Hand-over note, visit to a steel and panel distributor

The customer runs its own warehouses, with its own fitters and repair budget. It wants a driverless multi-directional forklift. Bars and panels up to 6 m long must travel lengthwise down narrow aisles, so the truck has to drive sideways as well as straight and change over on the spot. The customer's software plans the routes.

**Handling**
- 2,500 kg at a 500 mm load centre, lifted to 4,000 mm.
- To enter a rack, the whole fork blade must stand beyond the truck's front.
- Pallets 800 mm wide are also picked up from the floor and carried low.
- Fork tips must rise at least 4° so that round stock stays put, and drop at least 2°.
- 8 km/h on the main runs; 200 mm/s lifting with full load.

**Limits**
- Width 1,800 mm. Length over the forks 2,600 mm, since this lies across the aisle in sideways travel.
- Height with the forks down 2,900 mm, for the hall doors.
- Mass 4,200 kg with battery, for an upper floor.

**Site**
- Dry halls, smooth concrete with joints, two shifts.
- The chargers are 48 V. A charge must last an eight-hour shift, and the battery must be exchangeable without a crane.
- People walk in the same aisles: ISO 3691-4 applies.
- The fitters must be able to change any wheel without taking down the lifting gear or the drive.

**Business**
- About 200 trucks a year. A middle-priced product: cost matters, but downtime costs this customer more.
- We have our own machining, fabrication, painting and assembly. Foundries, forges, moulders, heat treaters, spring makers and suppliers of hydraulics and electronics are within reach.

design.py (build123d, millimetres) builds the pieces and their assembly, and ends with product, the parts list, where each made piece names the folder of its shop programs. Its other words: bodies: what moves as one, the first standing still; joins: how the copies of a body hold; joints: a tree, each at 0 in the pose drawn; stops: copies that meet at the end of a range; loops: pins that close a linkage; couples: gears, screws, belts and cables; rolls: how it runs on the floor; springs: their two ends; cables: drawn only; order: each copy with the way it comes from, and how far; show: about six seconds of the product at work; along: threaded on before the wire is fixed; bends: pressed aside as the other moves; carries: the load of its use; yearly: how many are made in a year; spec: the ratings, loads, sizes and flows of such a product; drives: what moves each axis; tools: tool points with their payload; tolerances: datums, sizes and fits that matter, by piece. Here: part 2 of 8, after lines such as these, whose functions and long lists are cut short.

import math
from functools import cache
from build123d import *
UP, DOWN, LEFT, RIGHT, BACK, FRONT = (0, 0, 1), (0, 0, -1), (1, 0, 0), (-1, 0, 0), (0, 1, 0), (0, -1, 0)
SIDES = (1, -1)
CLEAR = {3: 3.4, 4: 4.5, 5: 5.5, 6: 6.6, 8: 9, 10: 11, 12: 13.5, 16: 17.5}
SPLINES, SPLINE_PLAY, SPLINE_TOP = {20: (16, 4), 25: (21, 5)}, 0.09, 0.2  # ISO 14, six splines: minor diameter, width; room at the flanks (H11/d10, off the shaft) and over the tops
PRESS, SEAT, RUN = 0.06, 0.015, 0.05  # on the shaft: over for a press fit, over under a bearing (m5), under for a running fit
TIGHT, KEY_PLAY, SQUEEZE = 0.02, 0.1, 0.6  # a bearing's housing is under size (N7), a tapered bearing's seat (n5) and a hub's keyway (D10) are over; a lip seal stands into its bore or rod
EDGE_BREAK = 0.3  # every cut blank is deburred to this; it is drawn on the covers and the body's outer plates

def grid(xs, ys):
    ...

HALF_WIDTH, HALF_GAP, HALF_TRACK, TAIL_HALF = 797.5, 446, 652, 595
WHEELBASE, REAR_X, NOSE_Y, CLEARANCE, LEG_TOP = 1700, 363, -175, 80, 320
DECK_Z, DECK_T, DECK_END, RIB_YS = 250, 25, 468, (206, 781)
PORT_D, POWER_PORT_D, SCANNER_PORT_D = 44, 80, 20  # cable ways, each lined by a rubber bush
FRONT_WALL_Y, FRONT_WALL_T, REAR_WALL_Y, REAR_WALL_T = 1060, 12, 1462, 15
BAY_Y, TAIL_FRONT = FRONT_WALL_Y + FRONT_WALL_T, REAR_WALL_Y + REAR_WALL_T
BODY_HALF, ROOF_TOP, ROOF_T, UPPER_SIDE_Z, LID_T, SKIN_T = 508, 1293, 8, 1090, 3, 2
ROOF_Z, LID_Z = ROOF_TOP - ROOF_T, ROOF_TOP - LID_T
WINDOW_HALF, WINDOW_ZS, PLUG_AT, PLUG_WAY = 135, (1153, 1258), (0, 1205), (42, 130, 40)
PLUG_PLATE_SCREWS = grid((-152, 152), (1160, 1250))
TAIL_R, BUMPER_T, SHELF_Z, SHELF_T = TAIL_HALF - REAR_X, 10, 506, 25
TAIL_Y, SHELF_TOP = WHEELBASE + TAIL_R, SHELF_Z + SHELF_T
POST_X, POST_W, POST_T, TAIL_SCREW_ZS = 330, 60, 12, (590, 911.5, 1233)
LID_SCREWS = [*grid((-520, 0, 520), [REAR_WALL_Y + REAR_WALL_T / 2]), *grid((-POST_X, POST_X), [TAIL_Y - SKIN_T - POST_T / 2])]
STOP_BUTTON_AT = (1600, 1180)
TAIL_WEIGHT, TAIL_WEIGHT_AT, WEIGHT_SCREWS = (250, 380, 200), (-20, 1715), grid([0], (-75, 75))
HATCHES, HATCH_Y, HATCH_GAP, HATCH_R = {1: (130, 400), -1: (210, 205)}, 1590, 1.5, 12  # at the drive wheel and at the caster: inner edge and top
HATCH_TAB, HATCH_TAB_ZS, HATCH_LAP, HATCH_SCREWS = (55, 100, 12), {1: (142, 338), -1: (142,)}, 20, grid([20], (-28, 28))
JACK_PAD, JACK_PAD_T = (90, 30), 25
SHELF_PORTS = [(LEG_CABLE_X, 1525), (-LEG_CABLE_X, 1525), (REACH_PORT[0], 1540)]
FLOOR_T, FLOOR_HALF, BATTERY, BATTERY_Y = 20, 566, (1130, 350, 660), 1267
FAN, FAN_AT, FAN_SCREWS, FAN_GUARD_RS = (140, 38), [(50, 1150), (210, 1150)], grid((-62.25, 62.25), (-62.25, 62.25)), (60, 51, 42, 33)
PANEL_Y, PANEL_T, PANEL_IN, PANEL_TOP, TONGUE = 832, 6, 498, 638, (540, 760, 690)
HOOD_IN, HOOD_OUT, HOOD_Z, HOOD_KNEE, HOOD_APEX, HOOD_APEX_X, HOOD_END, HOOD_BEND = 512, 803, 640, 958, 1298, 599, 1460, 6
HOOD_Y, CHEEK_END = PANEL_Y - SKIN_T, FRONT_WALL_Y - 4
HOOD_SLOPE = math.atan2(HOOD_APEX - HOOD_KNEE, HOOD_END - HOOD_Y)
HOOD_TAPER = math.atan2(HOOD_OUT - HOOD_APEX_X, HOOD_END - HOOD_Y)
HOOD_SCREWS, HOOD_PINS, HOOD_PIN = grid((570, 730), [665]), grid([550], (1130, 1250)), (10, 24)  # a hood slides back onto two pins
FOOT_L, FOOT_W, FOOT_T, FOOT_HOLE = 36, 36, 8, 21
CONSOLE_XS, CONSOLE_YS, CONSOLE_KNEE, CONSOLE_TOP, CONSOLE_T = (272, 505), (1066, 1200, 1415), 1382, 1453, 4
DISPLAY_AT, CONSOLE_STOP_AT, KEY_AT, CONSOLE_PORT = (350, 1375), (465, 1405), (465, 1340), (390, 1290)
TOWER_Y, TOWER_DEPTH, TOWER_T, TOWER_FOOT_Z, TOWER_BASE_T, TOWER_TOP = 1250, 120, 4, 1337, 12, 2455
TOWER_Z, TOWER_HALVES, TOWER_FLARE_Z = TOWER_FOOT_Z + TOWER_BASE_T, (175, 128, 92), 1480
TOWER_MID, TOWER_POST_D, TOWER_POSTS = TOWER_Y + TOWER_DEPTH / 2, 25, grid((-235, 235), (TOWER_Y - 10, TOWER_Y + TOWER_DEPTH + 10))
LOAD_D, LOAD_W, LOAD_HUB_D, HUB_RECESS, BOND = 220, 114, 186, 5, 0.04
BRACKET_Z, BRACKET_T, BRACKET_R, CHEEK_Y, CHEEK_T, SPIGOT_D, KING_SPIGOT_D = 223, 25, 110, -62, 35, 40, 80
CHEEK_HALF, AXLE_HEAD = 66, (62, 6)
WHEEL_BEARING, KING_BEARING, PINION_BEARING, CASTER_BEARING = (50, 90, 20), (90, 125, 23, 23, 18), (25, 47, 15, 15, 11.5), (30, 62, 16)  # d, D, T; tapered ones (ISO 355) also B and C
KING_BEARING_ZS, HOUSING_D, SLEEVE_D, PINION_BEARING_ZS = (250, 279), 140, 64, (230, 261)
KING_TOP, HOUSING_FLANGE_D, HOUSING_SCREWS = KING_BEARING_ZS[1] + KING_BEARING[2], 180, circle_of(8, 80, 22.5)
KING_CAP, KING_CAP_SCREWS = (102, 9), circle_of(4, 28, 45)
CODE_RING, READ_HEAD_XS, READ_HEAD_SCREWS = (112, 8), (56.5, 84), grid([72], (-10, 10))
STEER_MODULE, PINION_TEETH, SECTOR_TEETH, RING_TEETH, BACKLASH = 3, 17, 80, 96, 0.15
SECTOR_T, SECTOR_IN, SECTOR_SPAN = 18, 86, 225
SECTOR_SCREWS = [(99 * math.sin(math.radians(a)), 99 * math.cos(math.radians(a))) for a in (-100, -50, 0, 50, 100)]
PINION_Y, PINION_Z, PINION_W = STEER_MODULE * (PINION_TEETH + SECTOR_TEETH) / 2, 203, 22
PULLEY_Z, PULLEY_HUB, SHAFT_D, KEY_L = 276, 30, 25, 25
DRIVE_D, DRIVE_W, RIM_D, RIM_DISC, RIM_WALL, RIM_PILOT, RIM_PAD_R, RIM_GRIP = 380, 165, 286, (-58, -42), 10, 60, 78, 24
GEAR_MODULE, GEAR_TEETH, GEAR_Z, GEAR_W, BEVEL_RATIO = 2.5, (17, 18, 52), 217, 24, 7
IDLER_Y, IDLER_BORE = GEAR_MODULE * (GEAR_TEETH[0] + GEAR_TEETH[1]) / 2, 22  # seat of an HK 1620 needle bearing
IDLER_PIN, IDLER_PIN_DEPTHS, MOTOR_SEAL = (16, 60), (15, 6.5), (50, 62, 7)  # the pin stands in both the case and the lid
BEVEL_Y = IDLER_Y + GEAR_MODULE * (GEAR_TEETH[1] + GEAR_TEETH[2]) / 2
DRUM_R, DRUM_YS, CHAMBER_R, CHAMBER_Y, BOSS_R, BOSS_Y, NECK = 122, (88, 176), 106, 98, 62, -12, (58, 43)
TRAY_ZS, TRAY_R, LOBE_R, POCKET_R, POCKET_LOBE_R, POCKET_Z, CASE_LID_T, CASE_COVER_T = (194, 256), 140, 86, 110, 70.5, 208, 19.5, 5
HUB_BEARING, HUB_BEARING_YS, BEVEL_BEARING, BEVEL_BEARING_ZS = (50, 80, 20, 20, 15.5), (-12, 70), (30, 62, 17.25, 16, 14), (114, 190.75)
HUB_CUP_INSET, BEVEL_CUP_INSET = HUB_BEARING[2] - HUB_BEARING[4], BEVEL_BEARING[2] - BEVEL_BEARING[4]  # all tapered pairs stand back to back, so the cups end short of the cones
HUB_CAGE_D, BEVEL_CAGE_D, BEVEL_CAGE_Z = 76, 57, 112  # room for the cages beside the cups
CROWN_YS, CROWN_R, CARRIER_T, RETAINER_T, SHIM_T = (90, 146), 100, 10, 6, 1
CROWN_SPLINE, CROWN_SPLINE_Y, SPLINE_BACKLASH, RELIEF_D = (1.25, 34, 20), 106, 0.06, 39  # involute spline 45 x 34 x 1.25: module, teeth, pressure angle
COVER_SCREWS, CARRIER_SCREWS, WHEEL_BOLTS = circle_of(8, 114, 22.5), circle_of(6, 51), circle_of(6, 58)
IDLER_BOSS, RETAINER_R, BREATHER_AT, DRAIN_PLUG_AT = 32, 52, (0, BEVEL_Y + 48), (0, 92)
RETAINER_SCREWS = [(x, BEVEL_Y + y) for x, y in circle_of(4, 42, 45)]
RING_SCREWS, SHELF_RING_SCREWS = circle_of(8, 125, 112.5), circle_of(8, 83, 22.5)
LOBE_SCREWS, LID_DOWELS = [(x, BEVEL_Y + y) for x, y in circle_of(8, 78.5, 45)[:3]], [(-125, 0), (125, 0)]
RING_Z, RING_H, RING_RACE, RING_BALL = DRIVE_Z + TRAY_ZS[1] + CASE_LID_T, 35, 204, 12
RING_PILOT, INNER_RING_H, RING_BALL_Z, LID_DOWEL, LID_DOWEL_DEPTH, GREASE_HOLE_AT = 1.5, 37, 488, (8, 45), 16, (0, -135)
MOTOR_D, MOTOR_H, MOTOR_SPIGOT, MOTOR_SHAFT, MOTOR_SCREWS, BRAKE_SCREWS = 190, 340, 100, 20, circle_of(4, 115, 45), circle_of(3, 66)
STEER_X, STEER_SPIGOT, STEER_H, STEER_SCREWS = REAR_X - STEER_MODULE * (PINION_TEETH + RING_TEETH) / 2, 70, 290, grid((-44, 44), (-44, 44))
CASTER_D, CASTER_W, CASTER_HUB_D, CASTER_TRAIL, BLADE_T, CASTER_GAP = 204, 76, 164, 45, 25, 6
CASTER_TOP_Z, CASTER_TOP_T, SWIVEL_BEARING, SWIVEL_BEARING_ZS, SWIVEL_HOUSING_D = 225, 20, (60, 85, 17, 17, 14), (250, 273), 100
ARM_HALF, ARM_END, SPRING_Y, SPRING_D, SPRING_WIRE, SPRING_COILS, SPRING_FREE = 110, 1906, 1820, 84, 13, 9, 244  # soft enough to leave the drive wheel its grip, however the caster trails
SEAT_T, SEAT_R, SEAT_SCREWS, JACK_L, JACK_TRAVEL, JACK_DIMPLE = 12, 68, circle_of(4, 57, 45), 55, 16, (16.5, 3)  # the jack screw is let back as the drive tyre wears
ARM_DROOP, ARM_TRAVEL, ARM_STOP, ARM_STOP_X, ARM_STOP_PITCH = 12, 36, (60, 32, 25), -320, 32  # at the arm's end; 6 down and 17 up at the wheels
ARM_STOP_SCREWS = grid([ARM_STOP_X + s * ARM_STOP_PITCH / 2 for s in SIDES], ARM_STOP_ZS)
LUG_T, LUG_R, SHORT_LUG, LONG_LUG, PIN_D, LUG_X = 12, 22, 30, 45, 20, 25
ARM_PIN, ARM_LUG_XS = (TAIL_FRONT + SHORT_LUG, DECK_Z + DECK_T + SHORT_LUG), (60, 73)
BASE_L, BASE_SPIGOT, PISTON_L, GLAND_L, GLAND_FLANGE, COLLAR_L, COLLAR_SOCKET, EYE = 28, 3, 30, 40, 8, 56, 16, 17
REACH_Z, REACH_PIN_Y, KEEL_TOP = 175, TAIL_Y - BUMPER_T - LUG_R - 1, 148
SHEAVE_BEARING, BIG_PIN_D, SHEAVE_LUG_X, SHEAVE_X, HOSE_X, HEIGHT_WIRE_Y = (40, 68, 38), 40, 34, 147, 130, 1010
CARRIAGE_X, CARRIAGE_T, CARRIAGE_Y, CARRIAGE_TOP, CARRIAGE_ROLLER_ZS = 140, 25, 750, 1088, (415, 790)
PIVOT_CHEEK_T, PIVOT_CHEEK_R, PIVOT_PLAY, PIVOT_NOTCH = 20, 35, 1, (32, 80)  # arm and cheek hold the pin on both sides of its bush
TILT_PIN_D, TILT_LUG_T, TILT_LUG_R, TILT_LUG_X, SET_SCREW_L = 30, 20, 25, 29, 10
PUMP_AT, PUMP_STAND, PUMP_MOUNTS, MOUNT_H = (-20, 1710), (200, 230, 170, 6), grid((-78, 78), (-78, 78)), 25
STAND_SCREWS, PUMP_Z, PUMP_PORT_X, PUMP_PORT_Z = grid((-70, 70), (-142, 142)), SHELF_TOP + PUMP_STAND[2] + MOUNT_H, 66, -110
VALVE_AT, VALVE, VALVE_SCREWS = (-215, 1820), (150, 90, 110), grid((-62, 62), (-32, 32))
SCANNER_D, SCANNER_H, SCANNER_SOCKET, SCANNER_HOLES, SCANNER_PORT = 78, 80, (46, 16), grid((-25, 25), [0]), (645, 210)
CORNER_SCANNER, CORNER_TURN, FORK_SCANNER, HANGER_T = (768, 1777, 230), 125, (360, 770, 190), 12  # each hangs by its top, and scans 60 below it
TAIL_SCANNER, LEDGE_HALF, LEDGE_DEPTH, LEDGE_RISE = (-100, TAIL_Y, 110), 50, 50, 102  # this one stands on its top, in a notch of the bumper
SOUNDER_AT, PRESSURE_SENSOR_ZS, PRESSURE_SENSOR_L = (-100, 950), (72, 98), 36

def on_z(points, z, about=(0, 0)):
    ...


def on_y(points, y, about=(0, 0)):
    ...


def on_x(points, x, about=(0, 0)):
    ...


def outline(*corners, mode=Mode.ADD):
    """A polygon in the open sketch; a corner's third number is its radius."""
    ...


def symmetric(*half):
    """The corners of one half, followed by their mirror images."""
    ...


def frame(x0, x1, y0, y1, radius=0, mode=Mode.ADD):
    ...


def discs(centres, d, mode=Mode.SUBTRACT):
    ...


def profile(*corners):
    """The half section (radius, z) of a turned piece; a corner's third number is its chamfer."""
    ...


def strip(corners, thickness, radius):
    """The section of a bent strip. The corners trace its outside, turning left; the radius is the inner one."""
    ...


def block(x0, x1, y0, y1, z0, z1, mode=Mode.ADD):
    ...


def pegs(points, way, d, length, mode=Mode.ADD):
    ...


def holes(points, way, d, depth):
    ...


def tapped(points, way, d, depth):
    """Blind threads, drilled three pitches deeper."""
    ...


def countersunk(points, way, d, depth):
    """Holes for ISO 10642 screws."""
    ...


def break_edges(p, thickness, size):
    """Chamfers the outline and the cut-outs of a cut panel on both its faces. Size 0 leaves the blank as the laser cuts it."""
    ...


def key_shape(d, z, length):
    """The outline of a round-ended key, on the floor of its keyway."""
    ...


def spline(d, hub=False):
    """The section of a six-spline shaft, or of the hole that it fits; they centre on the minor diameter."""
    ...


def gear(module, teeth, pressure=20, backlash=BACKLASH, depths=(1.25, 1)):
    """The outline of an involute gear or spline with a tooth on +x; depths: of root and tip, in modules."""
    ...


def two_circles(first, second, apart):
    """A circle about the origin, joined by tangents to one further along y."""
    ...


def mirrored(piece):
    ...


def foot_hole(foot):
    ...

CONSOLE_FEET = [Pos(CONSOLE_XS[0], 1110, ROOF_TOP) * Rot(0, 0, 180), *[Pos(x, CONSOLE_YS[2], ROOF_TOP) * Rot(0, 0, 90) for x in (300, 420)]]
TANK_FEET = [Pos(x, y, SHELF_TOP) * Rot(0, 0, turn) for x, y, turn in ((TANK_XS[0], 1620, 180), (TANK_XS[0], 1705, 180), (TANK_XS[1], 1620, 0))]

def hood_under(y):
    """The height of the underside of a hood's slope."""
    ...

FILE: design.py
@cache
def make_upper_side():
    with BuildPart() as p:
        with BuildSketch(Plane.YZ):
            frame(BAY_Y, REAR_WALL_Y, UPPER_SIDE_Z, ROOF_Z)
        extrude(amount=ROOF_T / 2, both=True)
    return p.part


@cache
def make_roof(edge_break=EDGE_BREAK):
    with BuildPart() as p:
        with BuildSketch():
            frame(-BODY_HALF, BODY_HALF, FRONT_WALL_Y, REAR_WALL_Y)
            discs([CONSOLE_PORT, (0, TOWER_MID)], PORT_D)
            discs([foot_hole(foot)[:2] for foot in CONSOLE_FEET], 6)
            discs(TOWER_POSTS, 8)
            with Locations((-378, BATTERY_Y)), GridLocations(20, 1, 11, 1):  # they let the battery's gas out
                SlotOverall(320, 11, rotation=90, mode=Mode.SUBTRACT)
        extrude(amount=ROOF_T)
        break_edges(p, ROOF_T, edge_break)
    return p.part


@cache
def make_bumper(edge_break=EDGE_BREAK):
    x, _, z = TAIL_SCANNER
    with BuildPart() as p:
        with BuildSketch(Plane.XY.offset(CLEARANCE)):
            strip(symmetric((TAIL_HALF, REAR_WALL_Y), (TAIL_HALF, TAIL_Y)), BUMPER_T, TAIL_R - BUMPER_T)
        extrude(amount=SHELF_TOP - CLEARANCE)
        for s, (edge, top) in HATCHES.items():
            block(*sorted((s * edge, s * HALF_WIDTH)), HATCH_Y, TAIL_Y + BUMPER_T, CLEARANCE, top, Mode.SUBTRACT)
            corners = ((s * edge, TAIL_Y - BUMPER_T / 2, top), (s * (TAIL_HALF - BUMPER_T / 2), HATCH_Y, top))
            fillet([p.edges().sort_by_distance(corner)[0] for corner in corners], HATCH_R)
        block(x - LEDGE_HALF, x + LEDGE_HALF, TAIL_Y - BUMPER_T, TAIL_Y, CLEARANCE, z + LEDGE_RISE, Mode.SUBTRACT)
        countersunk(on_y(ARM_STOP_SCREWS, TAIL_Y), FRONT, 10, BUMPER_T)
        break_edges(p, BUMPER_T, edge_break)
    return p.part


def hatch_tabs(side):
    """Where a hatch's tabs lie: on the bumper's inside at the opening's edge, with x into the opening and z outward."""
    rear, flank = (side * HATCHES[side][0], TAIL_Y - BUMPER_T), (side * (TAIL_HALF - BUMPER_T), HATCH_Y)
    return [Plane((*at, z), into, outward).location for z in HATCH_TAB_ZS[side] for at, into, outward in ((rear, (side, 0, 0), BACK), (flank, BACK, (side, 0, 0)))]


def hatch(side, edge_break):
    """A corner of the bumper that comes off"""
    edge, front, top = HATCHES[side][0] + HATCH_GAP, HATCH_Y + HATCH_GAP, HATCHES[side][1] - HATCH_GAP
    with BuildPart() as p:
        with BuildSketch(Plane.XY.offset(CLEARANCE)):
            strip([(side * TAIL_HALF, front), (side * TAIL_HALF, TAIL_Y), (side * edge, TAIL_Y)][::side], BUMPER_T, TAIL_R - BUMPER_T)
        extrude(amount=top - CLEARANCE)
        corners = ((side * edge, TAIL_Y - BUMPER_T / 2, top), (side * (TAIL_HALF - BUMPER_T / 2), front, top))
        fillet([p.edges().sort_by_distance(corner)[0] for corner in corners], HATCH_R - HATCH_GAP)
        for tab in hatch_tabs(side):
            countersunk([(tab * Pos(*hole, BUMPER_T)).position for hole in HATCH_SCREWS], tuple(-Plane(tab).z_dir), 10, BUMPER_T)
        break_edges(p, BUMPER_T, edge_break)
    return p.part


@cache
def make_drive_hatch(edge_break=EDGE_BREAK):
    """With the wheel steered to -180 and the tail jacked 10 up, the wheel is unbolted and drawn out through it; at 0 the oil plug faces it."""
    return hatch(1, edge_break)


@cache
def make_caster_hatch(edge_break=EDGE_BREAK):
    return hatch(-1, edge_break)


@cache
def make_hatch_tab():
    width, height, thickness = HATCH_TAB
    with BuildPart() as p:
        with BuildSketch():
            frame(-HATCH_LAP, width - HATCH_LAP, -height / 2, height / 2, 6)
            discs(HATCH_SCREWS, 10)
        extrude(amount=-thickness)
    return p.part


@cache
def make_jack_pad():
    """In the corner between rear wall and bumper, for a toe jack"""
    (leg, end), x, y = JACK_PAD, TAIL_HALF - BUMPER_T, TAIL_FRONT
    with BuildPart() as p:
        with BuildSketch():
            outline((x - leg, y), (x, y), (x, y + leg), (x - end, y + leg), (x - leg, y + end))
        extrude(amount=JACK_PAD_T / 2, both=True)
    return p.part


@cache
def make_scanner_ledge():
    """The tail scanner stands on one, and a second guards it from above"""
    nose = SCANNER_D / 2 + 1
    with BuildPart() as p:
        with BuildSketch():
            outline(*symmetric((LEDGE_HALF, -LEDGE_DEPTH, 10), (LEDGE_HALF, nose, nose - 2)))
            discs(SCANNER_HOLES, CLEAR[5])
        extrude(amount=HANGER_T)
    return p.part


@cache
def make_drive_shelf():
    def about(centre, points):
        return [(centre[0] + x, centre[1] + y) for x, y in points]

    drive, steer, spring, half = (REAR_X, WHEELBASE), (STEER_X, WHEELBASE), (-REAR_X, SPRING_Y), TAIL_HALF - BUMPER_T
    with BuildPart() as p:
        with BuildSketch():
            outline(*symmetric((half, TAIL_FRONT), (half, TAIL_Y - BUMPER_T, TAIL_R - BUMPER_T)))
            discs([drive], MOTOR_SPIGOT)
            discs([steer], STEER_SPIGOT)
            discs([spring], SPRING_D + 6)
            discs(SHELF_PORTS, PORT_D)
            discs(about(drive, [BREATHER_AT]), 36)  # for a socket spanner on the gearbox's filler
            discs(about(drive, [GREASE_HOLE_AT]), 36)  # the slewing ring's nipple and teeth are greased through it
            discs([foot_hole(foot)[:2] for foot in TANK_FEET], 6)
            discs([*about(drive, MOTOR_SCREWS), *about(spring, SEAT_SCREWS)], 10)
            discs([*about(steer, STEER_SCREWS), *about(PUMP_AT, STAND_SCREWS), *about(VALVE_AT, VALVE_SCREWS)], 8)
            discs(about(TAIL_WEIGHT_AT, WEIGHT_SCREWS), CLEAR[16])
        extrude(amount=SHELF_T)
        holes([(*drive, 0)], UP, RING_RACE + RUN, RING_PILOT)  # it seats the slewing ring, and centres it under the motor
        countersunk(on_z(SHELF_RING_SCREWS, SHELF_T, drive), DOWN, 12, SHELF_T)
    return p.part


@cache
def make_tail_post():
    with BuildPart() as p:
        with BuildSketch(Plane.XZ):
            frame(-POST_W / 2, POST_W / 2, SHELF_TOP, LID_Z)
            discs(grid((-16, 16), TAIL_SCREW_ZS), 6)
        extrude(amount=POST_T / 2, both=True)
        tapped([(0, 0, LID_Z)], DOWN, 6, 14)
    return p.part


@cache
def make_cylinder_keel():
    """Two of them run under the reach cylinder, and take its thrust from the eye to the rear wall."""
    back, front, top = TAIL_Y - BUMPER_T, REACH_PIN_Y - EYE, REACH_Z + LUG_R
    with BuildPart() as p:
        with BuildSketch(Plane.YZ):
            outline((TAIL_FRONT, CLEARANCE), (back, CLEARANCE), (back, top), (front, top, 20), (front, KEEL_TOP, 4), (TAIL_FRONT, KEEL_TOP))
            discs([(REACH_PIN_Y, REACH_Z)], PIN_D)
        extrude(amount=LUG_T / 2, both=True)
    return p.part


def lug(reach, radius, thickness, pin, lock=None):
    """A pin eye that stands on z = 0, with its pin along x. lock: the side on which a set screw keeps the pin from turning."""
    with BuildPart() as p:
        with BuildSketch(Plane.YZ):
            frame(-radius, radius, 0, reach)
            discs([(0, reach)], 2 * radius, Mode.ADD)
            discs([(0, reach)], pin)
        extrude(amount=thickness / 2, both=True)
        if lock:
            holes([(0, 0, reach)], lock, 8, radius)
    return p.part


@cache
def make_short_lug():
    return lug(SHORT_LUG, LUG_R, LUG_T, PIN_D)


@cache
def make_tilt_lug():
    return lug(SHORT_LUG, TILT_LUG_R, TILT_LUG_T, TILT_PIN_D, BACK)


@cache
def make_long_lug():
    return lug(LONG_LUG, TILT_LUG_R, TILT_LUG_T, TILT_PIN_D, UP)


# ---------------------------------------------------------------- covers


@cache
def make_left_side_panel(edge_break=EDGE_BREAK):
    with BuildPart() as p:
        with BuildSketch(Plane.XY.offset(LEG_TOP)):
            strip([(PANEL_IN, PANEL_Y), (HALF_WIDTH, PANEL_Y), (TAIL_HALF, HOOD_END)], PANEL_T, 1.5 * PANEL_T)
        extrude(amount=PANEL_TOP - LEG_TOP)
        with BuildSketch(Plane.XZ.offset(-PANEL_Y)):  # the hood is screwed to this tongue
            outline((TONGUE[0], PANEL_TOP), (TONGUE[1], PANEL_TOP), (TONGUE[1], TONGUE[2], 10), (TONGUE[0], TONGUE[2], 10))
            discs(HOOD_SCREWS, 6)
        extrude(amount=PANEL_T, dir=BACK)
        break_edges(p, PANEL_T, edge_break)
    return p.part


@cache
def make_right_side_panel(edge_break=EDGE_BREAK):
    return mirrored(make_left_side_panel(edge_break))


@cache
def make_panel_cheek():
    with BuildPart() as p:
        with BuildSketch(Plane.YZ):
            frame(PANEL_Y + PANEL_T, CHEEK_END, LEG_TOP, PANEL_TOP)
        extrude(amount=PANEL_T / 2, both=True)
    return p.part


@cache
def make_foot():
    with BuildPart() as p:
        with BuildSketch():
            outline((0, -FOOT_W / 2), (FOOT_L, -FOOT_W / 2, 8), (FOOT_L, FOOT_W / 2, 8), (0, FOOT_W / 2))
            discs([(FOOT_HOLE, 0)], CLEAR[6])
        extrude(amount=FOOT_T)
    return p.part


@cache
def make_left_hood_face(edge_break=EDGE_BREAK):
    slope = Plane(origin=(0, HOOD_Y, HOOD_KNEE), x_dir=LEFT, z_dir=(0, -math.sin(HOOD_SLOPE), math.cos(HOOD_SLOPE)))
    length, bend_end = (HOOD_END - HOOD_Y) / math.cos(HOOD_SLOPE), 6
    with BuildPart() as p:
        with BuildSketch(Plane.YZ.offset(HOOD_IN)):
            strip([(HOOD_END, HOOD_APEX), (HOOD_Y, HOOD_KNEE), (HOOD_Y, HOOD_Z)], SKIN_T, HOOD_BEND)
        extrude(amount=HOOD_OUT - HOOD_IN)
        with BuildSketch(slope):
            outline((HOOD_OUT, bend_end), (HOOD_OUT, length), (HOOD_APEX_X, length))
        extrude(amount=SKIN_T, both=True, mode=Mode.SUBTRACT)
        holes(on_y(HOOD_SCREWS, HOOD_Y), BACK, CLEAR[6], SKIN_T)
        break_edges(p, SKIN_T, edge_break)
    return p.part


@cache
def make_right_hood_face(edge_break=EDGE_BREAK):
    return mirrored(make_left_hood_face(edge_break))


@cache
def make_hood_side(edge_break=EDGE_BREAK):
    def under(along):
        return hood_under(HOOD_Y + along * math.cos(HOOD_TAPER) - SKIN_T * math.sin(HOOD_TAPER))

    front, back = 2.8, (HOOD_END - HOOD_Y) / math.cos(HOOD_TAPER)
    with BuildPart() as p:
        with BuildSketch(Plane.YZ):
            outline((front, HOOD_Z), (back, HOOD_Z), (back, under(back)), (front, under(front), HOOD_BEND + 1))
        extrude(amount=SKIN_T / 2, both=True)
        break_edges(p, SKIN_T, edge_break)
    return p.part


@cache
def make_hood_cheek(edge_break=EDGE_BREAK):
    with BuildPart() as p:
        with BuildSketch(Plane.YZ):
            outline((PANEL_Y, HOOD_Z), (CHEEK_END, HOOD_Z), (CHEEK_END, hood_under(CHEEK_END)), (PANEL_Y, hood_under(PANEL_Y), HOOD_BEND))
        extrude(amount=SKIN_T / 2, both=True)
        break_edges(p, SKIN_T, edge_break)
    return p.part


@cache
def make_hood_back():
    with BuildPart() as p:
        with BuildSketch(Plane.XZ):
            frame(HOOD_IN, HOOD_APEX_X - 2.2, UPPER_SIDE_Z, hood_under(REAR_WALL_Y - PANEL_T))
            discs(HOOD_PINS, HOOD_PIN[0] + 0.6)
        extrude(amount=PANEL_T / 2, both=True)
    return p.part


@cache
def make_left_tail_panel(edge_break=EDGE_BREAK):
    with BuildPart() as p:
        with BuildSketch(Plane.XY.offset(SHELF_TOP + 2)):
            strip([(TAIL_HALF, REAR_WALL_Y), (TAIL_HALF, TAIL_Y), (POST_X + 1, TAIL_Y)], SKIN_T, TAIL_R - SKIN_T)
        extrude(amount=LID_Z - SHELF_TOP - 2.5)
        holes(on_x(grid([LID_SCREWS[0][1]], TAIL_SCREW_ZS), TAIL_HALF), RIGHT, CLEAR[6], SKIN_T)
        holes(on_y(grid([POST_X + 16], TAIL_SCREW_ZS), TAIL_Y), FRONT, CLEAR[6], SKIN_T)
        holes([(TAIL_HALF, *STOP_BUTTON_AT)], RIGHT, 22.5, SKIN_T)
        with BuildSketch(Plane.YZ.offset(TAIL_HALF)):  # air outlet
            with Locations((1600, 700)), GridLocations(1, 20, 1, 8):
                SlotOverall(130, 8)
        extrude(amount=-SKIN_T, mode=Mode.SUBTRACT)
        break_edges(p, SKIN_T, edge_break)
    return p.part


@cache
def make_right_tail_panel(edge_break=EDGE_BREAK):
    return mirrored(make_left_tail_panel(edge_break))


@cache
def make_rear_door(edge_break=EDGE_BREAK):
    with BuildPart() as p:
        with BuildSketch(Plane.XZ):
            frame(1 - POST_X, POST_X - 1, SHELF_TOP + 2, LID_Z - 0.5, 3)
            discs(grid((16 - POST_X, POST_X - 16), TAIL_SCREW_ZS), CLEAR[6])
            discs([SOUNDER_AT], 22.5)
            with Locations((-180, 1110)), GridLocations(1, 20, 1, 10):  # air outlet
                SlotOverall(150, 8, mode=Mode.SUBTRACT)
            for x, z in FAN_AT:  # the fans draw air in here, and blow it at the inverters
                discs([(x + u, z + v) for u, v in FAN_SCREWS], CLEAR[4])
                for row in range(-52, 53, 13):
                    with Locations((x, z + row)):
                        SlotOverall(round(2 * math.sqrt((FAN[0] / 2 - 4) ** 2 - row ** 2)), 8, mode=Mode.SUBTRACT)
        extrude(amount=SKIN_T / 2, both=True)
        break_edges(p, SKIN_T, edge_break)
    return p.part


@cache
def make_tail_lid(edge_break=EDGE_BREAK):
    with BuildPart() as p:
        with BuildSketch():
            outline(*symmetric((TAIL_HALF, REAR_WALL_Y + 0.5), (TAIL_HALF, TAIL_Y, TAIL_R)))
            discs(LID_SCREWS, CLEAR[6])
        extrude(amount=LID_T)
        break_edges(p, LID_T, edge_break)
    return p.part


@cache
def make_plug_plate():
    with BuildPart() as p:
        with BuildSketch(Plane.XZ):
            frame(-168, 168, WINDOW_ZS[0] - 12, WINDOW_ZS[1] + 12, 6)
            discs(PLUG_PLATE_SCREWS, CLEAR[6])
            discs([(PLUG_AT[0], PLUG_AT[1] + dz) for dz in (-40, 40)], 5)
            frame(PLUG_AT[0] - 24, PLUG_AT[0] + 24, PLUG_AT[1] - 26, PLUG_AT[1] + 26, 5, mode=Mode.SUBTRACT)
            frame(*PLUG_WAY[:2], PLUG_AT[1] - PLUG_WAY[2], PLUG_AT[1] + PLUG_WAY[2], 8, mode=Mode.SUBTRACT)  # the battery's plug goes back through here
        extrude(amount=PANEL_T / 2, both=True)
    return p.part


CONSOLE_PATH = [(CONSOLE_YS[2], ROOF_TOP), (CONSOLE_YS[2], CONSOLE_TOP), (CONSOLE_YS[1], CONSOLE_TOP), (CONSOLE_YS[0], CONSOLE_KNEE), (CONSOLE_YS[0], ROOF_TOP)]
DISPLAY_SCREWS = grid((-56, 56), (-40, 40))


@cache
def make_console(edge_break=EDGE_BREAK):
    with BuildPart() as p:
        with BuildSketch(Plane.YZ.offset(CONSOLE_XS[0] + CONSOLE_T)):
            strip(CONSOLE_PATH, CONSOLE_T, CONSOLE_T)
        extrude(amount=CONSOLE_XS[1] - CONSOLE_XS[0] - 2 * CONSOLE_T)
        with BuildSketch(Plane.XZ.offset(-CONSOLE_YS[2])):  # controls
            with Locations(DISPLAY_AT):
                RectangleRounded(80, 50, 5)
                discs(DISPLAY_SCREWS, 4, Mode.ADD)
            discs([CONSOLE_STOP_AT, KEY_AT], 22.5, Mode.ADD)
        extrude(amount=CONSOLE_T, dir=FRONT, mode=Mode.SUBTRACT)
        break_edges(p, CONSOLE_T, edge_break)
    return p.part


@cache
def make_console_side(edge_break=EDGE_BREAK):
    with BuildPart() as p:
        with BuildSketch(Plane.YZ):
            outline(CONSOLE_PATH[0], *[(*c, 2 * CONSOLE_T) for c in CONSOLE_PATH[1:-1]], CONSOLE_PATH[-1])
        extrude(amount=CONSOLE_T / 2, both=True)
        break_edges(p, CONSOLE_T, edge_break)
    return p.part


@cache
def make_tower_base():
    with BuildPart() as p:
        with BuildSketch():
            frame(-255, 255, TOWER_Y - 30, TOWER_Y + TOWER_DEPTH + 30, 15)
            discs(TOWER_POSTS, CLEAR[8])
            discs([(0, TOWER_MID)], PORT_D)
        extrude(amount=TOWER_BASE_T)
    return p.part


@cache
def make_tower_face(edge_break=EDGE_BREAK):
    foot, waist, top = TOWER_HALVES
    with BuildPart() as p:
        with BuildSketch(Plane.XZ):
            outline(*symmetric((foot, TOWER_Z), (waist, TOWER_Z + 60, 120), (waist - 2, TOWER_FLARE_Z + 130), (top, TOWER_TOP)))
        extrude(amount=TOWER_T / 2, both=True)
        break_edges(p, TOWER_T, edge_break)
    return p.part


@cache
def make_tower_web(edge_break=EDGE_BREAK):
    with BuildPart() as p:
        with BuildSketch(Plane.YZ):
            frame(TOWER_Y + TOWER_T, TOWER_Y + TOWER_DEPTH - TOWER_T, TOWER_Z, TOWER_TOP)
        extrude(amount=TOWER_T / 2, both=True)
        break_edges(p, TOWER_T, edge_break)
    return p.part


LIDAR_SCREWS = grid((-45, 45), (-45, 45))


@cache
def make_tower_top():
    with BuildPart() as p:
        with BuildSketch():
            RectangleRounded(2 * TOWER_HALVES[2], TOWER_DEPTH + 10, 5)
            discs(LIDAR_SCREWS, 5)
            discs([(0, 0)], 40)
        extrude(amount=ROOF_T)
    return p.part


def sleeve(inner, outer, length, edge=0.5):
    with BuildPart() as p:
        revolve(profile((inner / 2, 0, edge), (outer / 2, 0, edge), (outer / 2, length, edge), (inner / 2, length, edge)), Axis.Z)
    return p.part


@cache
def make_tower_post():
    with BuildPart() as p:
        with BuildSketch():
            Circle(TOWER_POST_D / 2)
            Circle(CLEAR[10] / 2, mode=Mode.SUBTRACT)
        extrude(amount=TOWER_FOOT_Z - ROOF_TOP)
    return p.part


# ---------------------------------------------------------------- load wheels and their steering


@cache
def make_bracket_top():
    with BuildPart() as p:
        with BuildSketch():
            Circle(BRACKET_R)
            frame(-CHEEK_HALF, CHEEK_HALF, CHEEK_Y - CHEEK_T, 0)
            frame(-BRACKET_R, BRACKET_R, -BRACKET_R, CHEEK_Y - CHEEK_T, mode=Mode.SUBTRACT)
            discs([(0, 0)], KING_SPIGOT_D + 0.4)
        extrude(amount=BRACKET_T)
        countersunk(on_z(SECTOR_SCREWS, BRACKET_T), DOWN, 8, BRACKET_T)
    return p.part


def hanger(half, height, radius, offset=0):
    """A plate that hangs from a straight top edge and ends round about the origin."""
    corners = [Vector(offset + s * half, height) for s in SIDES]
    touch = [c.normalized().rotate(Axis.Z, -s * math.degrees(math.acos(radius / c.length))) * radius for s, c in zip(SIDES, corners)]
    with BuildSketch() as shape:
        with BuildLine():
            Polyline(touch[0], *corners, touch[1])
            ThreePointArc(touch[1], (0, -radius), touch[0])
        make_face()
    add(shape.sketch)


@cache
def make_bracket_cheek():
    with BuildPart() as p:
        with BuildSketch():
            hanger(CHEEK_HALF, BRACKET_Z - LOAD_D / 2, 46)
            discs([(0, 0)], WHEEL_BEARING[0])
        extrude(amount=CHEEK_T)
    return p.part


@cache
def make_kingpin():
    """From the bracket's top face."""
    r, spigot, collar, top = (KING_BEARING[0] + TIGHT) / 2, KING_SPIGOT_D / 2, KING_BEARING_ZS[0] - BRACKET_Z - BRACKET_T, KING_TOP - 0.5 - BRACKET_Z - BRACKET_T
    with BuildPart() as p:
        revolve(profile((0, 6 - BRACKET_T), (spigot, 6 - BRACKET_T, 1), (spigot, 0), (KING_CAP[0] / 2, 0), (KING_CAP[0] / 2, collar, 0.5), (r, collar), (r, top, 1), (0, top)), Axis.Z)
        tapped(on_z(KING_CAP_SCREWS, top), DOWN, 10, 20)
    return p.part


@cache
def make_kingpin_housing():
    """From the deck's underside; its flange is screwed onto the deck."""
    r, flange, seat_r, width = (HOUSING_D - RUN) / 2, HOUSING_FLANGE_D / 2, (KING_BEARING[1] - TIGHT) / 2, KING_BEARING[2]
    upper, top = KING_BEARING_ZS[1] - DECK_Z, KING_TOP - DECK_Z
    with BuildPart() as p:
        revolve(profile((seat_r, 0, 0.5), (r, 0, 1), (r, DECK_T), (flange, DECK_T, 0.5), (flange, top, 1), (seat_r, top, 0.5), (seat_r, upper), (seat_r - 4, upper), (seat_r - 4, width), (seat_r, width)), Axis.Z)
        holes(on_z(HOUSING_SCREWS, top), DOWN, CLEAR[10], top - DECK_T)
        tapped(on_z(READ_HEAD_SCREWS, top), DOWN, 4, 10)
    return p.part


@cache
def make_kingpin_spacer():
    return cone_spacer(KING_BEARING, KING_CAP[0], KING_BEARING_ZS)


@cache
def make_kingpin_cap():
    """It clamps both cones, and carries the ring from which the steering angle is read."""
    r, thickness = (KING_CAP[0] + 2 * TIGHT) / 2, KING_CAP[1]
    with BuildPart() as p:
        revolve(profile((0, 0), (r, 0, 0.5), (r, thickness, 0.5), (0, thickness)), Axis.Z)
        countersunk(on_z(KING_CAP_SCREWS, thickness), DOWN, 10, thickness)
    return p.part


@cache
def make_stub_axle():
    """From the cheek's inner face. Its screw clamps cheek, spacers and inner rings; with it drawn out, the wheel drops free."""
    r, end, (head, height) = (WHEEL_BEARING[0] - RUN) / 2, LOAD_W / 2 - HUB_RECESS - CHEEK_Y - 0.5, AXLE_HEAD
    with BuildPart() as p:
        revolve(profile((0, -CHEEK_T - height), (head / 2, -CHEEK_T - height, 1.5), (head / 2, -CHEEK_T), (r, -CHEEK_T), (r, end, 1), (0, end)), Axis.Z)
        tapped([(0, 0, end)], DOWN, 12, 25)
        tapped([(0, 0, -CHEEK_T - height)], UP, 12, 20)  # for a puller
    return p.part


@cache
def make_cheek_spacer():
    return sleeve(WHEEL_BEARING[0] + 0.2, AXLE_HEAD[0], HUB_RECESS - LOAD_W / 2 - CHEEK_Y)


def ring_spacer(bearing, outer, apart):
    """Between the inner rings of two ball bearings."""
    return sleeve(bearing[0] + 0.2, outer, apart - bearing[2])


def cone_spacer(bearing, outer, starts):
    """Between the cones of a tapered pair. It is faced to length at assembly, which sets the preload."""
    bore, _, width, cone, _ = bearing
    return sleeve(bore + 0.2, outer, starts[1] - starts[0] + width - 2 * cone)


@cache
def make_wheel_spacer():
    return ring_spacer(WHEEL_BEARING, 60, LOAD_W - 2 * HUB_RECESS - WHEEL_BEARING[2])


@cache
def make_pinion_spacer():
    return cone_spacer(PINION_BEARING, 32, PINION_BEARING_ZS)


def wheel_hub(outer, width, bearing):
    r, half, floor = (bearing[1] - TIGHT) / 2, width / 2, width / 2 - HUB_RECESS
    side = [(r - 5, floor - bearing[2]), (r, floor - bearing[2]), (r, floor, 1), (outer / 2 - 9, floor), (outer / 2 - 9, half, 1), (outer / 2, half, 1.5)]
    with BuildPart() as p:
        revolve(profile(*side, *[(c[0], -c[1], *c[2:]) for c in reversed(side)]), Axis.Z)
    return p.part


@cache
def make_load_hub():
    return wheel_hub(LOAD_HUB_D, LOAD_W, WHEEL_BEARING)


@cache
def make_caster_hub():
    return wheel_hub(CASTER_HUB_D, CASTER_W, CASTER_BEARING)

def end_washer(d, thickness, screw):
    with BuildPart() as p:
        revolve(profile((0, 0), (d / 2, 0), (d / 2, thickness, 1), (0, thickness)), Axis.Z)
        countersunk([(0, 0, thickness)], DOWN, screw, thickness)
    return p.part


AXLE_WASHER_T, SHAFT_WASHER_T = 9, 6


@cache
def make_axle_washer():
    return end_washer(60, AXLE_WASHER_T, 12)


@cache
def make_base_washer():
    return end_washer(46, AXLE_WASHER_T, 12)


@cache
def make_shaft_washer():
    return end_washer(35, SHAFT_WASHER_T, 8)


def sector_span():
    """The wedge that the sector fills, about +y."""
    x, y = 300 * math.sin(math.radians(SECTOR_SPAN / 2)), 300 * math.cos(math.radians(SECTOR_SPAN / 2))
    outline((0, 0), (x, y), (x, 300), (-x, 300), (-x, y), mode=Mode.INTERSECT)


@cache
def make_sector():
    with BuildPart() as p:
        with BuildSketch():
            add(gear(STEER_MODULE, SECTOR_TEETH))
            Circle(SECTOR_IN, mode=Mode.SUBTRACT)
            sector_span()
            discs(SECTOR_SCREWS, 8)
        extrude(amount=SECTOR_T)
    return p.part


PINION_TOP = PULLEY_Z + PULLEY_HUB - 0.5 - PINION_Z
PINION_KEY_Z = PINION_TOP - 2 - KEY_L / 2


@cache
def make_leg_pinion():
    r, shoulder = (SHAFT_D + SEAT) / 2, PINION_BEARING_ZS[0] - PINION_Z
    with BuildPart() as p:
        extrude(gear(STEER_MODULE, PINION_TEETH), PINION_W)
        revolve(profile((0, PINION_W), (15.5, PINION_W), (15.5, shoulder), (r, shoulder), (r, PINION_TOP, 1), (0, PINION_TOP)), Axis.Z)
        extrude(key_shape(SHAFT_D, PINION_KEY_Z, KEY_L), 10, mode=Mode.SUBTRACT)
        tapped([(0, 0, PINION_TOP)], DOWN, 8, 18)
    return p.part


@cache
def make_pinion_sleeve():
    """From the deck's top face."""
    r, seat_r, top = (SLEEVE_D + PRESS) / 2, (PINION_BEARING[1] - TIGHT) / 2, DECK_Z + DECK_T
    low, high = PINION_BEARING_ZS[0] - top, PINION_BEARING_ZS[1] - top
    with BuildPart() as p:
        revolve(profile((seat_r, low, 0.5), (r, low, 1), (r, 0), (r + 3, 0), (r + 3, 2), (seat_r, 2, 0.5), (seat_r, high), (21, high), (21, low + PINION_BEARING[2]), (seat_r, low + PINION_BEARING[2])), Axis.Z)
    return p.part


# ---------------------------------------------------------------- drive unit


def case_body():
    """The outside of the gear case. It parts on x = 0, so the drum's back and the tray's underside lean."""
    draft = math.tan(math.radians(1.5))
    with BuildPart() as p:
        extrude(Plane.XY.offset(TRAY_ZS[0]) * two_circles(TRAY_R, LOBE_R, BEVEL_Y), TRAY_ZS[1] - TRAY_ZS[0], dir=UP)
        with BuildSketch(Plane.XZ):
            outline((0, TRAY_ZS[0]), (200, TRAY_ZS[0] + 200 * draft), (200, 0), (-200, 0), (-200, TRAY_ZS[0] + 200 * draft))
        extrude(amount=300, both=True, mode=Mode.SUBTRACT)
        with BuildSketch():
            outline((0, BOSS_Y), (BOSS_R, BOSS_Y), (BOSS_R, DRUM_YS[0], 5), (DRUM_R, DRUM_YS[0] + 3, 4), (DRUM_R, DRUM_YS[1]), (0, DRUM_YS[1]))
        revolve(axis=Axis.Y)
        with BuildSketch(Plane.XY.offset(60)):
            with Locations((0, BEVEL_Y + 1)):
                Ellipse(*NECK)
        extrude(amount=POCKET_Z - 4 - 60)
    return p.part


def case_rooms():
    """The bevel chamber and the gear pocket, as the cores leave them."""
    with BuildPart() as p:
        extrude(Plane.XY.offset(POCKET_Z) * two_circles(POCKET_R, POCKET_LOBE_R, BEVEL_Y), TRAY_ZS[1] - POCKET_Z, dir=UP)
        pegs([(0, CHAMBER_Y, 0)], BACK, 2 * CHAMBER_R, DRUM_YS[1] - CHAMBER_Y)
        fillet(p.edges().filter_by_position(Axis.Z, POCKET_Z, POCKET_Z) + [e for e in p.edges() if abs(e.bounding_box().max.Y - CHAMBER_Y) < 0.01], 4)
        pegs([(0, IDLER_Y, POCKET_Z)], UP, IDLER_BOSS, GEAR_Z - 0.5 - POCKET_Z, Mode.SUBTRACT)
    return p.part


@cache
def make_gear_case():
    """Oil stands up to the spur gears. Lid, cover and seal carrier go on with flange sealant."""
    top = TRAY_ZS[1]
    with BuildPart() as p:
        add(case_body())
        add(case_rooms(), mode=Mode.SUBTRACT)
        holes([(0, BOSS_Y, 0)], BACK, HUB_BEARING[1], CROWN_YS[0] - HUB_CUP_INSET - BOSS_Y)
        holes([(0, BOSS_Y, 0)], BACK, HUB_CAGE_D, CHAMBER_Y - BOSS_Y)
        holes([(0, BEVEL_Y, POCKET_Z)], DOWN, BEVEL_BEARING[1], POCKET_Z - BEVEL_BEARING_ZS[0] - BEVEL_CUP_INSET)
        holes([(0, BEVEL_Y, POCKET_Z)], DOWN, BEVEL_CAGE_D, POCKET_Z - BEVEL_CAGE_Z)
        holes([(0, BEVEL_Y, POCKET_Z)], DOWN, BEVEL_BEARING[1] - 10, POCKET_Z - CROWN_R)
        tapped(on_y(COVER_SCREWS, DRUM_YS[1]), FRONT, 6, 14)
        tapped(on_y(CARRIER_SCREWS, BOSS_Y), BACK, 8, 18)
        tapped(on_z(RETAINER_SCREWS, POCKET_Z), DOWN, 6, 12)
        tapped(on_z(RING_SCREWS[1:-1], top), DOWN, 12, 26)
        tapped(on_z(LOBE_SCREWS, top), DOWN, 8, 20)
        holes([(0, IDLER_Y, GEAR_Z - 0.5)], DOWN, IDLER_PIN[0], IDLER_PIN_DEPTHS[0])
        holes(on_z(LID_DOWELS, top), DOWN, LID_DOWEL[0], LID_DOWEL_DEPTH)
    return p.part


@cache
def make_case_lid():
    """Ground on both faces. Two dowels go through it, and centre the case on the slewing ring: their holes in the case are reamed through it."""
    with BuildPart() as p:
        with BuildSketch():
            add(two_circles(TRAY_R, LOBE_R, BEVEL_Y))
            discs([(0, 0)], MOTOR_SEAL[1])  # seat of a DIN 3760 shaft seal
            discs([BREATHER_AT], 14)
            discs(RING_SCREWS[1:-1], CLEAR[12])
            discs([RING_SCREWS[0], RING_SCREWS[-1]], 12)
            discs(LID_DOWELS, LID_DOWEL[0])
        extrude(amount=CASE_LID_T)
        countersunk(on_z(LOBE_SCREWS, CASE_LID_T), DOWN, 8, CASE_LID_T)
        holes([(0, IDLER_Y, 0)], UP, IDLER_PIN[0], IDLER_PIN_DEPTHS[1])
    return p.part


@cache
def make_idler_spacer():
    return sleeve(IDLER_PIN[0] + 0.2, 26, TRAY_ZS[1] - GEAR_Z - GEAR_W - 0.5)


@cache
def make_case_cover():
    with BuildPart() as p:
        with BuildSketch():
            Circle(DRUM_R)
            discs([DRAIN_PLUG_AT], 14)
        extrude(amount=CASE_COVER_T)
        countersunk(on_z(COVER_SCREWS, CASE_COVER_T), DOWN, 6, CASE_COVER_T)
    return p.part


@cache
def make_bearing_retainer():
    """Its spigot clamps both cups and their spacer onto the seat's floor."""
    bore, spigot = BEVEL_CAGE_D / 2, (BEVEL_BEARING[1] - RUN) / 2
    with BuildPart() as p:
        revolve(profile((bore, -BEVEL_CUP_INSET), (spigot, -BEVEL_CUP_INSET, 0.3), (spigot, 0), (RETAINER_R, 0), (RETAINER_R, RETAINER_T, 0.5), (bore, RETAINER_T, 0.5)), Axis.Z)
        countersunk(on_z(RETAINER_SCREWS, RETAINER_T, (0, -BEVEL_Y)), DOWN, 6, RETAINER_T)
    return p.part


@cache
def make_seal_carrier():
    """Its spigot centres the seal, and clamps both cups and their spacer onto the seat's floor."""
    bore, spigot = HUB_CAGE_D / 2, (HUB_BEARING[1] - RUN) / 2
    with BuildPart() as p:
        revolve(profile((bore, -HUB_CUP_INSET), (spigot, -HUB_CUP_INSET, 0.3), (spigot, 0), (BOSS_R, 0), (BOSS_R, CARRIER_T, 1),
                        (40, CARRIER_T, 0.5), (40, 2), (bore, 2)), Axis.Z)  # seat of a 60 x 80 shaft seal
        countersunk(on_z(CARRIER_SCREWS, CARRIER_T), DOWN, 8, CARRIER_T)
    return p.part


@cache
def make_hub_spacer():
    """This and the bevel spacer lie between the cups, and are faced at assembly for a nip of 0.05."""
    return sleeve(72, HUB_BEARING[1] - 0.2, HUB_BEARING_YS[1] - HUB_BEARING_YS[0] - HUB_BEARING[2])


@cache
def make_bevel_spacer():
    return sleeve(54, BEVEL_BEARING[1] - 0.2, BEVEL_BEARING_ZS[1] - BEVEL_BEARING_ZS[0] - BEVEL_BEARING[2])


@cache
def make_hub_cone_spacer():
    return cone_spacer(HUB_BEARING, 57, HUB_BEARING_YS)


@cache
def make_bevel_cone_spacer():
    return cone_spacer(BEVEL_BEARING, 38, BEVEL_BEARING_ZS)


@cache
def make_wheel_shaft():
    """Its z is the drive unit's y."""
    r, face, shoulder, end = (HUB_BEARING[0] + TIGHT) / 2, RIM_DISC[1], CROWN_YS[0] + SHIM_T / 2, CROWN_YS[1] - 0.5
    with BuildPart() as p:
        revolve(profile((0, face - 8), (RIM_PILOT / 2 - RUN, face - 8, 1), (RIM_PILOT / 2 - RUN, face), (75, face, 1), (75, face + 18, 1), (30, face + 18), (30, BOSS_Y, 1), (r, BOSS_Y), (r, shoulder, 0.3),
                        (RELIEF_D / 2, shoulder), (RELIEF_D / 2, CROWN_SPLINE_Y), (0, CROWN_SPLINE_Y)), Axis.Z)
        extrude(Plane.XY.offset(CROWN_SPLINE_Y) * gear(*CROWN_SPLINE, SPLINE_BACKLASH), end - CROWN_SPLINE_Y, dir=UP)
        holes(on_z(WHEEL_BOLTS, face), UP, 16, 18)
        tapped([(0, 0, end)], DOWN, 12, 25)
    return p.part


def rim_hollows(stock):
    """The cast faces of the rim on both sides of its web, out to the ends and their stock."""
    r, half, (low, high) = RIM_D / 2 - RIM_WALL, DRIVE_W / 2 + stock, RIM_DISC
    return [(RIM_PAD_R, low + 2), (r - 9, low + 2), (r - 2, low - 5), (r, -half)], [(r, half), (r - 4, high + 5), (r - 11, high - 2), (RIM_PAD_R, high - 2)]


@cache
def make_drive_rim():
    r, half, (low, high), (outside, inside) = RIM_D / 2, DRIVE_W / 2, RIM_DISC, rim_hollows(0)
    with BuildPart() as p:
        revolve(profile((RIM_PILOT / 2, low), (RIM_PAD_R - 0.5, low), *outside, (r, -half, 1.5), (r, half, 1.5), *inside,
                        (RIM_PAD_R - 0.5, high), (RIM_PILOT / 2, high)), Axis.Z)
        holes(on_z(WHEEL_BOLTS, low), UP, CLEAR[16], high - low)
    return p.part


def spur_gear(module, teeth, bore):
    with BuildPart() as p:
        extrude(gear(module, teeth), GEAR_W)
        if bore in SPLINES:
            extrude(spline(bore, hub=True), GEAR_W, dir=UP, mode=Mode.SUBTRACT)
        else:
            holes([(0, 0, 0)], UP, bore, GEAR_W)
    return p.part


@cache
def make_motor_pinion():
    return spur_gear(GEAR_MODULE, GEAR_TEETH[0], MOTOR_SHAFT)


@cache
def make_idler():
    return spur_gear(GEAR_MODULE, GEAR_TEETH[1], IDLER_BORE - TIGHT)


@cache
def make_steering_pinion():
    return spur_gear(STEER_MODULE, PINION_TEETH, SHAFT_D)


@cache
def make_spur_wheel():
    hub = GEAR_Z - POCKET_Z
    with BuildPart() as p:
        extrude(gear(GEAR_MODULE, GEAR_TEETH[2]), GEAR_W)
        pegs([(0, 0, 0)], DOWN, 42, hub)
        extrude(Plane.XY.offset(-hub) * spline(SHAFT_D, hub=True), GEAR_W + hub, dir=UP, mode=Mode.SUBTRACT)
    return p.part


# ---------------------------------------------------------------- caster


@cache
def make_caster_arm():
    with BuildPart() as p:
        with BuildSketch():
            outline(*symmetric((ARM_HALF, TAIL_FRONT + 6 - WHEELBASE, 5), (ARM_HALF, ARM_END - 40 - WHEELBASE, 20), (60, ARM_END - WHEELBASE, 5)))
            discs([(0, 0)], SWIVEL_HOUSING_D)
            discs([(x, SPRING_Y - WHEELBASE + y) for x, y in SEAT_SCREWS], 10)
        extrude(amount=DECK_T)
    return p.part


@cache
def make_caster_top():
    with BuildPart() as p:
        with BuildSketch():
            Circle(70)
            discs([(0, 0)], SPIGOT_D + 0.4)
        extrude(amount=CASTER_TOP_T)
    return p.part


SWIVEL_NUT_Z = SWIVEL_BEARING_ZS[1] + SWIVEL_BEARING[2]


@cache
def make_caster_kingpin():
    """From the caster top's upper face; M60 x 2 for a KM12 locknut."""
    r, collar, nut = (SWIVEL_BEARING[0] + TIGHT) / 2, SWIVEL_BEARING_ZS[0] - CASTER_TOP_Z - CASTER_TOP_T, SWIVEL_NUT_Z - CASTER_TOP_Z - CASTER_TOP_T
    with BuildPart() as p:
        revolve(profile((0, 6 - CASTER_TOP_T), (SPIGOT_D / 2, 6 - CASTER_TOP_T, 1), (SPIGOT_D / 2, 0), (35, 0), (35, collar, 0.5), (r, collar), (r, nut - 4), (28.5, nut - 4),
                        (28.5, nut), (30, nut), (30, nut + 14, 1.5), (0, nut + 14)), Axis.Z)
    return p.part


@cache
def make_caster_housing():
    """From the arm's underside."""
    r, seat_r, width = (SWIVEL_HOUSING_D + PRESS) / 2, (SWIVEL_BEARING[1] - TIGHT) / 2, SWIVEL_BEARING[2]
    upper = SWIVEL_BEARING_ZS[1] - DECK_Z
    with BuildPart() as p:
        revolve(profile((seat_r, -4, 0.5), (r + 7, -4, 0.5), (r + 7, 0), (r, 0), (r, upper + width, 1), (seat_r, upper + width, 0.5), (seat_r, upper), (39, upper), (39, width), (seat_r, width)), Axis.Z)
    return p.part


@cache
def make_caster_blade():
    with BuildPart() as p:
        with BuildSketch():
            hanger(62, CASTER_TOP_Z - CASTER_D / 2, 38, CASTER_TRAIL)
            discs([(0, 0)], CASTER_BEARING[0] - TIGHT)
        extrude(amount=BLADE_T / 2, both=True)
    return p.part


CASTER_Y = BLADE_T / 2 + CASTER_GAP + CASTER_W / 2
CASTER_END = CASTER_Y + CASTER_W / 2 - HUB_RECESS


@cache
def make_caster_axle():
    """It ends short, so that its screws clamp blade, spacers and inner rings whatever the blade's thickness."""
    r, end = (CASTER_BEARING[0] + SEAT) / 2, CASTER_END - 1
    with BuildPart() as p:
        revolve(profile((0, -end), (r, -end, 1), (r, end, 1), (0, end)), Axis.Z)
        for s in SIDES:
            tapped([(0, 0, s * end)], (0, 0, -s), 8, 18)
    return p.part


@cache
def make_caster_wheel_spacer():
    return ring_spacer(CASTER_BEARING, 38, CASTER_W - 2 * HUB_RECESS - CASTER_BEARING[2])


@cache
def make_caster_spacer():
    return sleeve(CASTER_BEARING[0] + 0.2, 38, CASTER_GAP + HUB_RECESS)


def spring_plate(radius):
    """From the face that the spring stands on, with a guide inside its coils."""
    guide = SPRING_D / 2 - SPRING_WIRE - 1
    revolve(profile((0, -SEAT_T), (radius, -SEAT_T, 1), (radius, 0, 1), (guide, 0), (guide, 25, 3), (0, 25)), Axis.Z)


@cache
def make_spring_seat():
    with BuildPart() as p:
        spring_plate(SEAT_R)
        holes(on_z(SEAT_SCREWS, 0), DOWN, CLEAR[10], SEAT_T)
    return p.part


@cache
def make_spring_cup():
    with BuildPart() as p:
        spring_plate(SPRING_D / 2 + 2)
        holes([(0, 0, -SEAT_T)], UP, *JACK_DIMPLE)
    return p.part


@cache
def make_spring_cover():
    with BuildPart() as p:
        with BuildSketch():
            Circle(SEAT_R)
            discs(SEAT_SCREWS, CLEAR[10])
            discs([(0, 0)], 16)
        extrude(amount=SEAT_T)
    return p.part


SPRING_Z, SPRING_TOP = DECK_Z + DECK_T + SEAT_T, SHELF_TOP - JACK_TRAVEL - SEAT_T


@cache
def make_caster_spring():
    with BuildPart() as p:
        Cylinder(SPRING_D / 2, SPRING_TOP - SPRING_Z, align=(Align.CENTER, Align.CENTER, Align.MIN))
        holes([(0, 0, 0)], UP, SPRING_D - 2 * SPRING_WIRE, SPRING_TOP - SPRING_Z)
    return p.part


@cache
def make_arm_stop():
    with BuildPart() as p:
        Box(*ARM_STOP, align=(Align.CENTER, Align.MAX, Align.CENTER))
        tapped([(s * ARM_STOP_PITCH / 2, 0, 0) for s in SIDES], FRONT, 10, 20)
    return p.part


CLIPS = {20: (19, 1.2), 30: (28.6, 1.5), 40: (37.5, 1.75)}  # DIN 471: groove diameter, ring thickness
PIN_HEAD, GREASE_WAY = 4, 3


def clevis_pin(d, grip, head=True, grease=None):
    """From the start of its grip; beyond the grip a DIN 471 groove, before it a head or a second groove. grease: where the way from a nipple in its head comes out."""
    r, (groove, ring) = (d - RUN) / 2, CLIPS[d]
    end = [(r, 0.3), (groove / 2, 0.3), (groove / 2, 0.4 + ring), (r, 0.4 + ring), (r, 4 + ring, 1), (0, 4 + ring)]
    start = [(0, -PIN_HEAD), (d / 2 + 4, -PIN_HEAD, 1), (d / 2 + 4, 0), (r, 0)] if head else [(c[0], -c[1], *c[2:]) for c in reversed(end)]
    with BuildPart() as p:
        revolve(profile(*start, *[(c[0], grip + c[1], *c[2:]) for c in end]), Axis.Z)
        if grease:
            holes([(0, 0, -PIN_HEAD)], UP, 6, 8)
            holes([(0, 0, -PIN_HEAD)], UP, 5, PIN_HEAD + grease + 4)
            holes([(0, 0, grease)], LEFT, GREASE_WAY, r)
    return p.part


CYLINDER_GRIP, ARM_GRIP = 2 * LUG_X + LUG_T, 2 * ARM_LUG_XS[1] + LUG_T
SHEAVE_GRIP, PIVOT_GRIP, TILT_GRIP = 2 * SHEAVE_LUG_X + LUG_T, 2 * (CARRIAGE_T + PIVOT_PLAY) + PIVOT_CHEEK_T, 2 * TILT_LUG_X + TILT_LUG_T


@cache
def make_cylinder_pin():
    return clevis_pin(PIN_D, CYLINDER_GRIP)
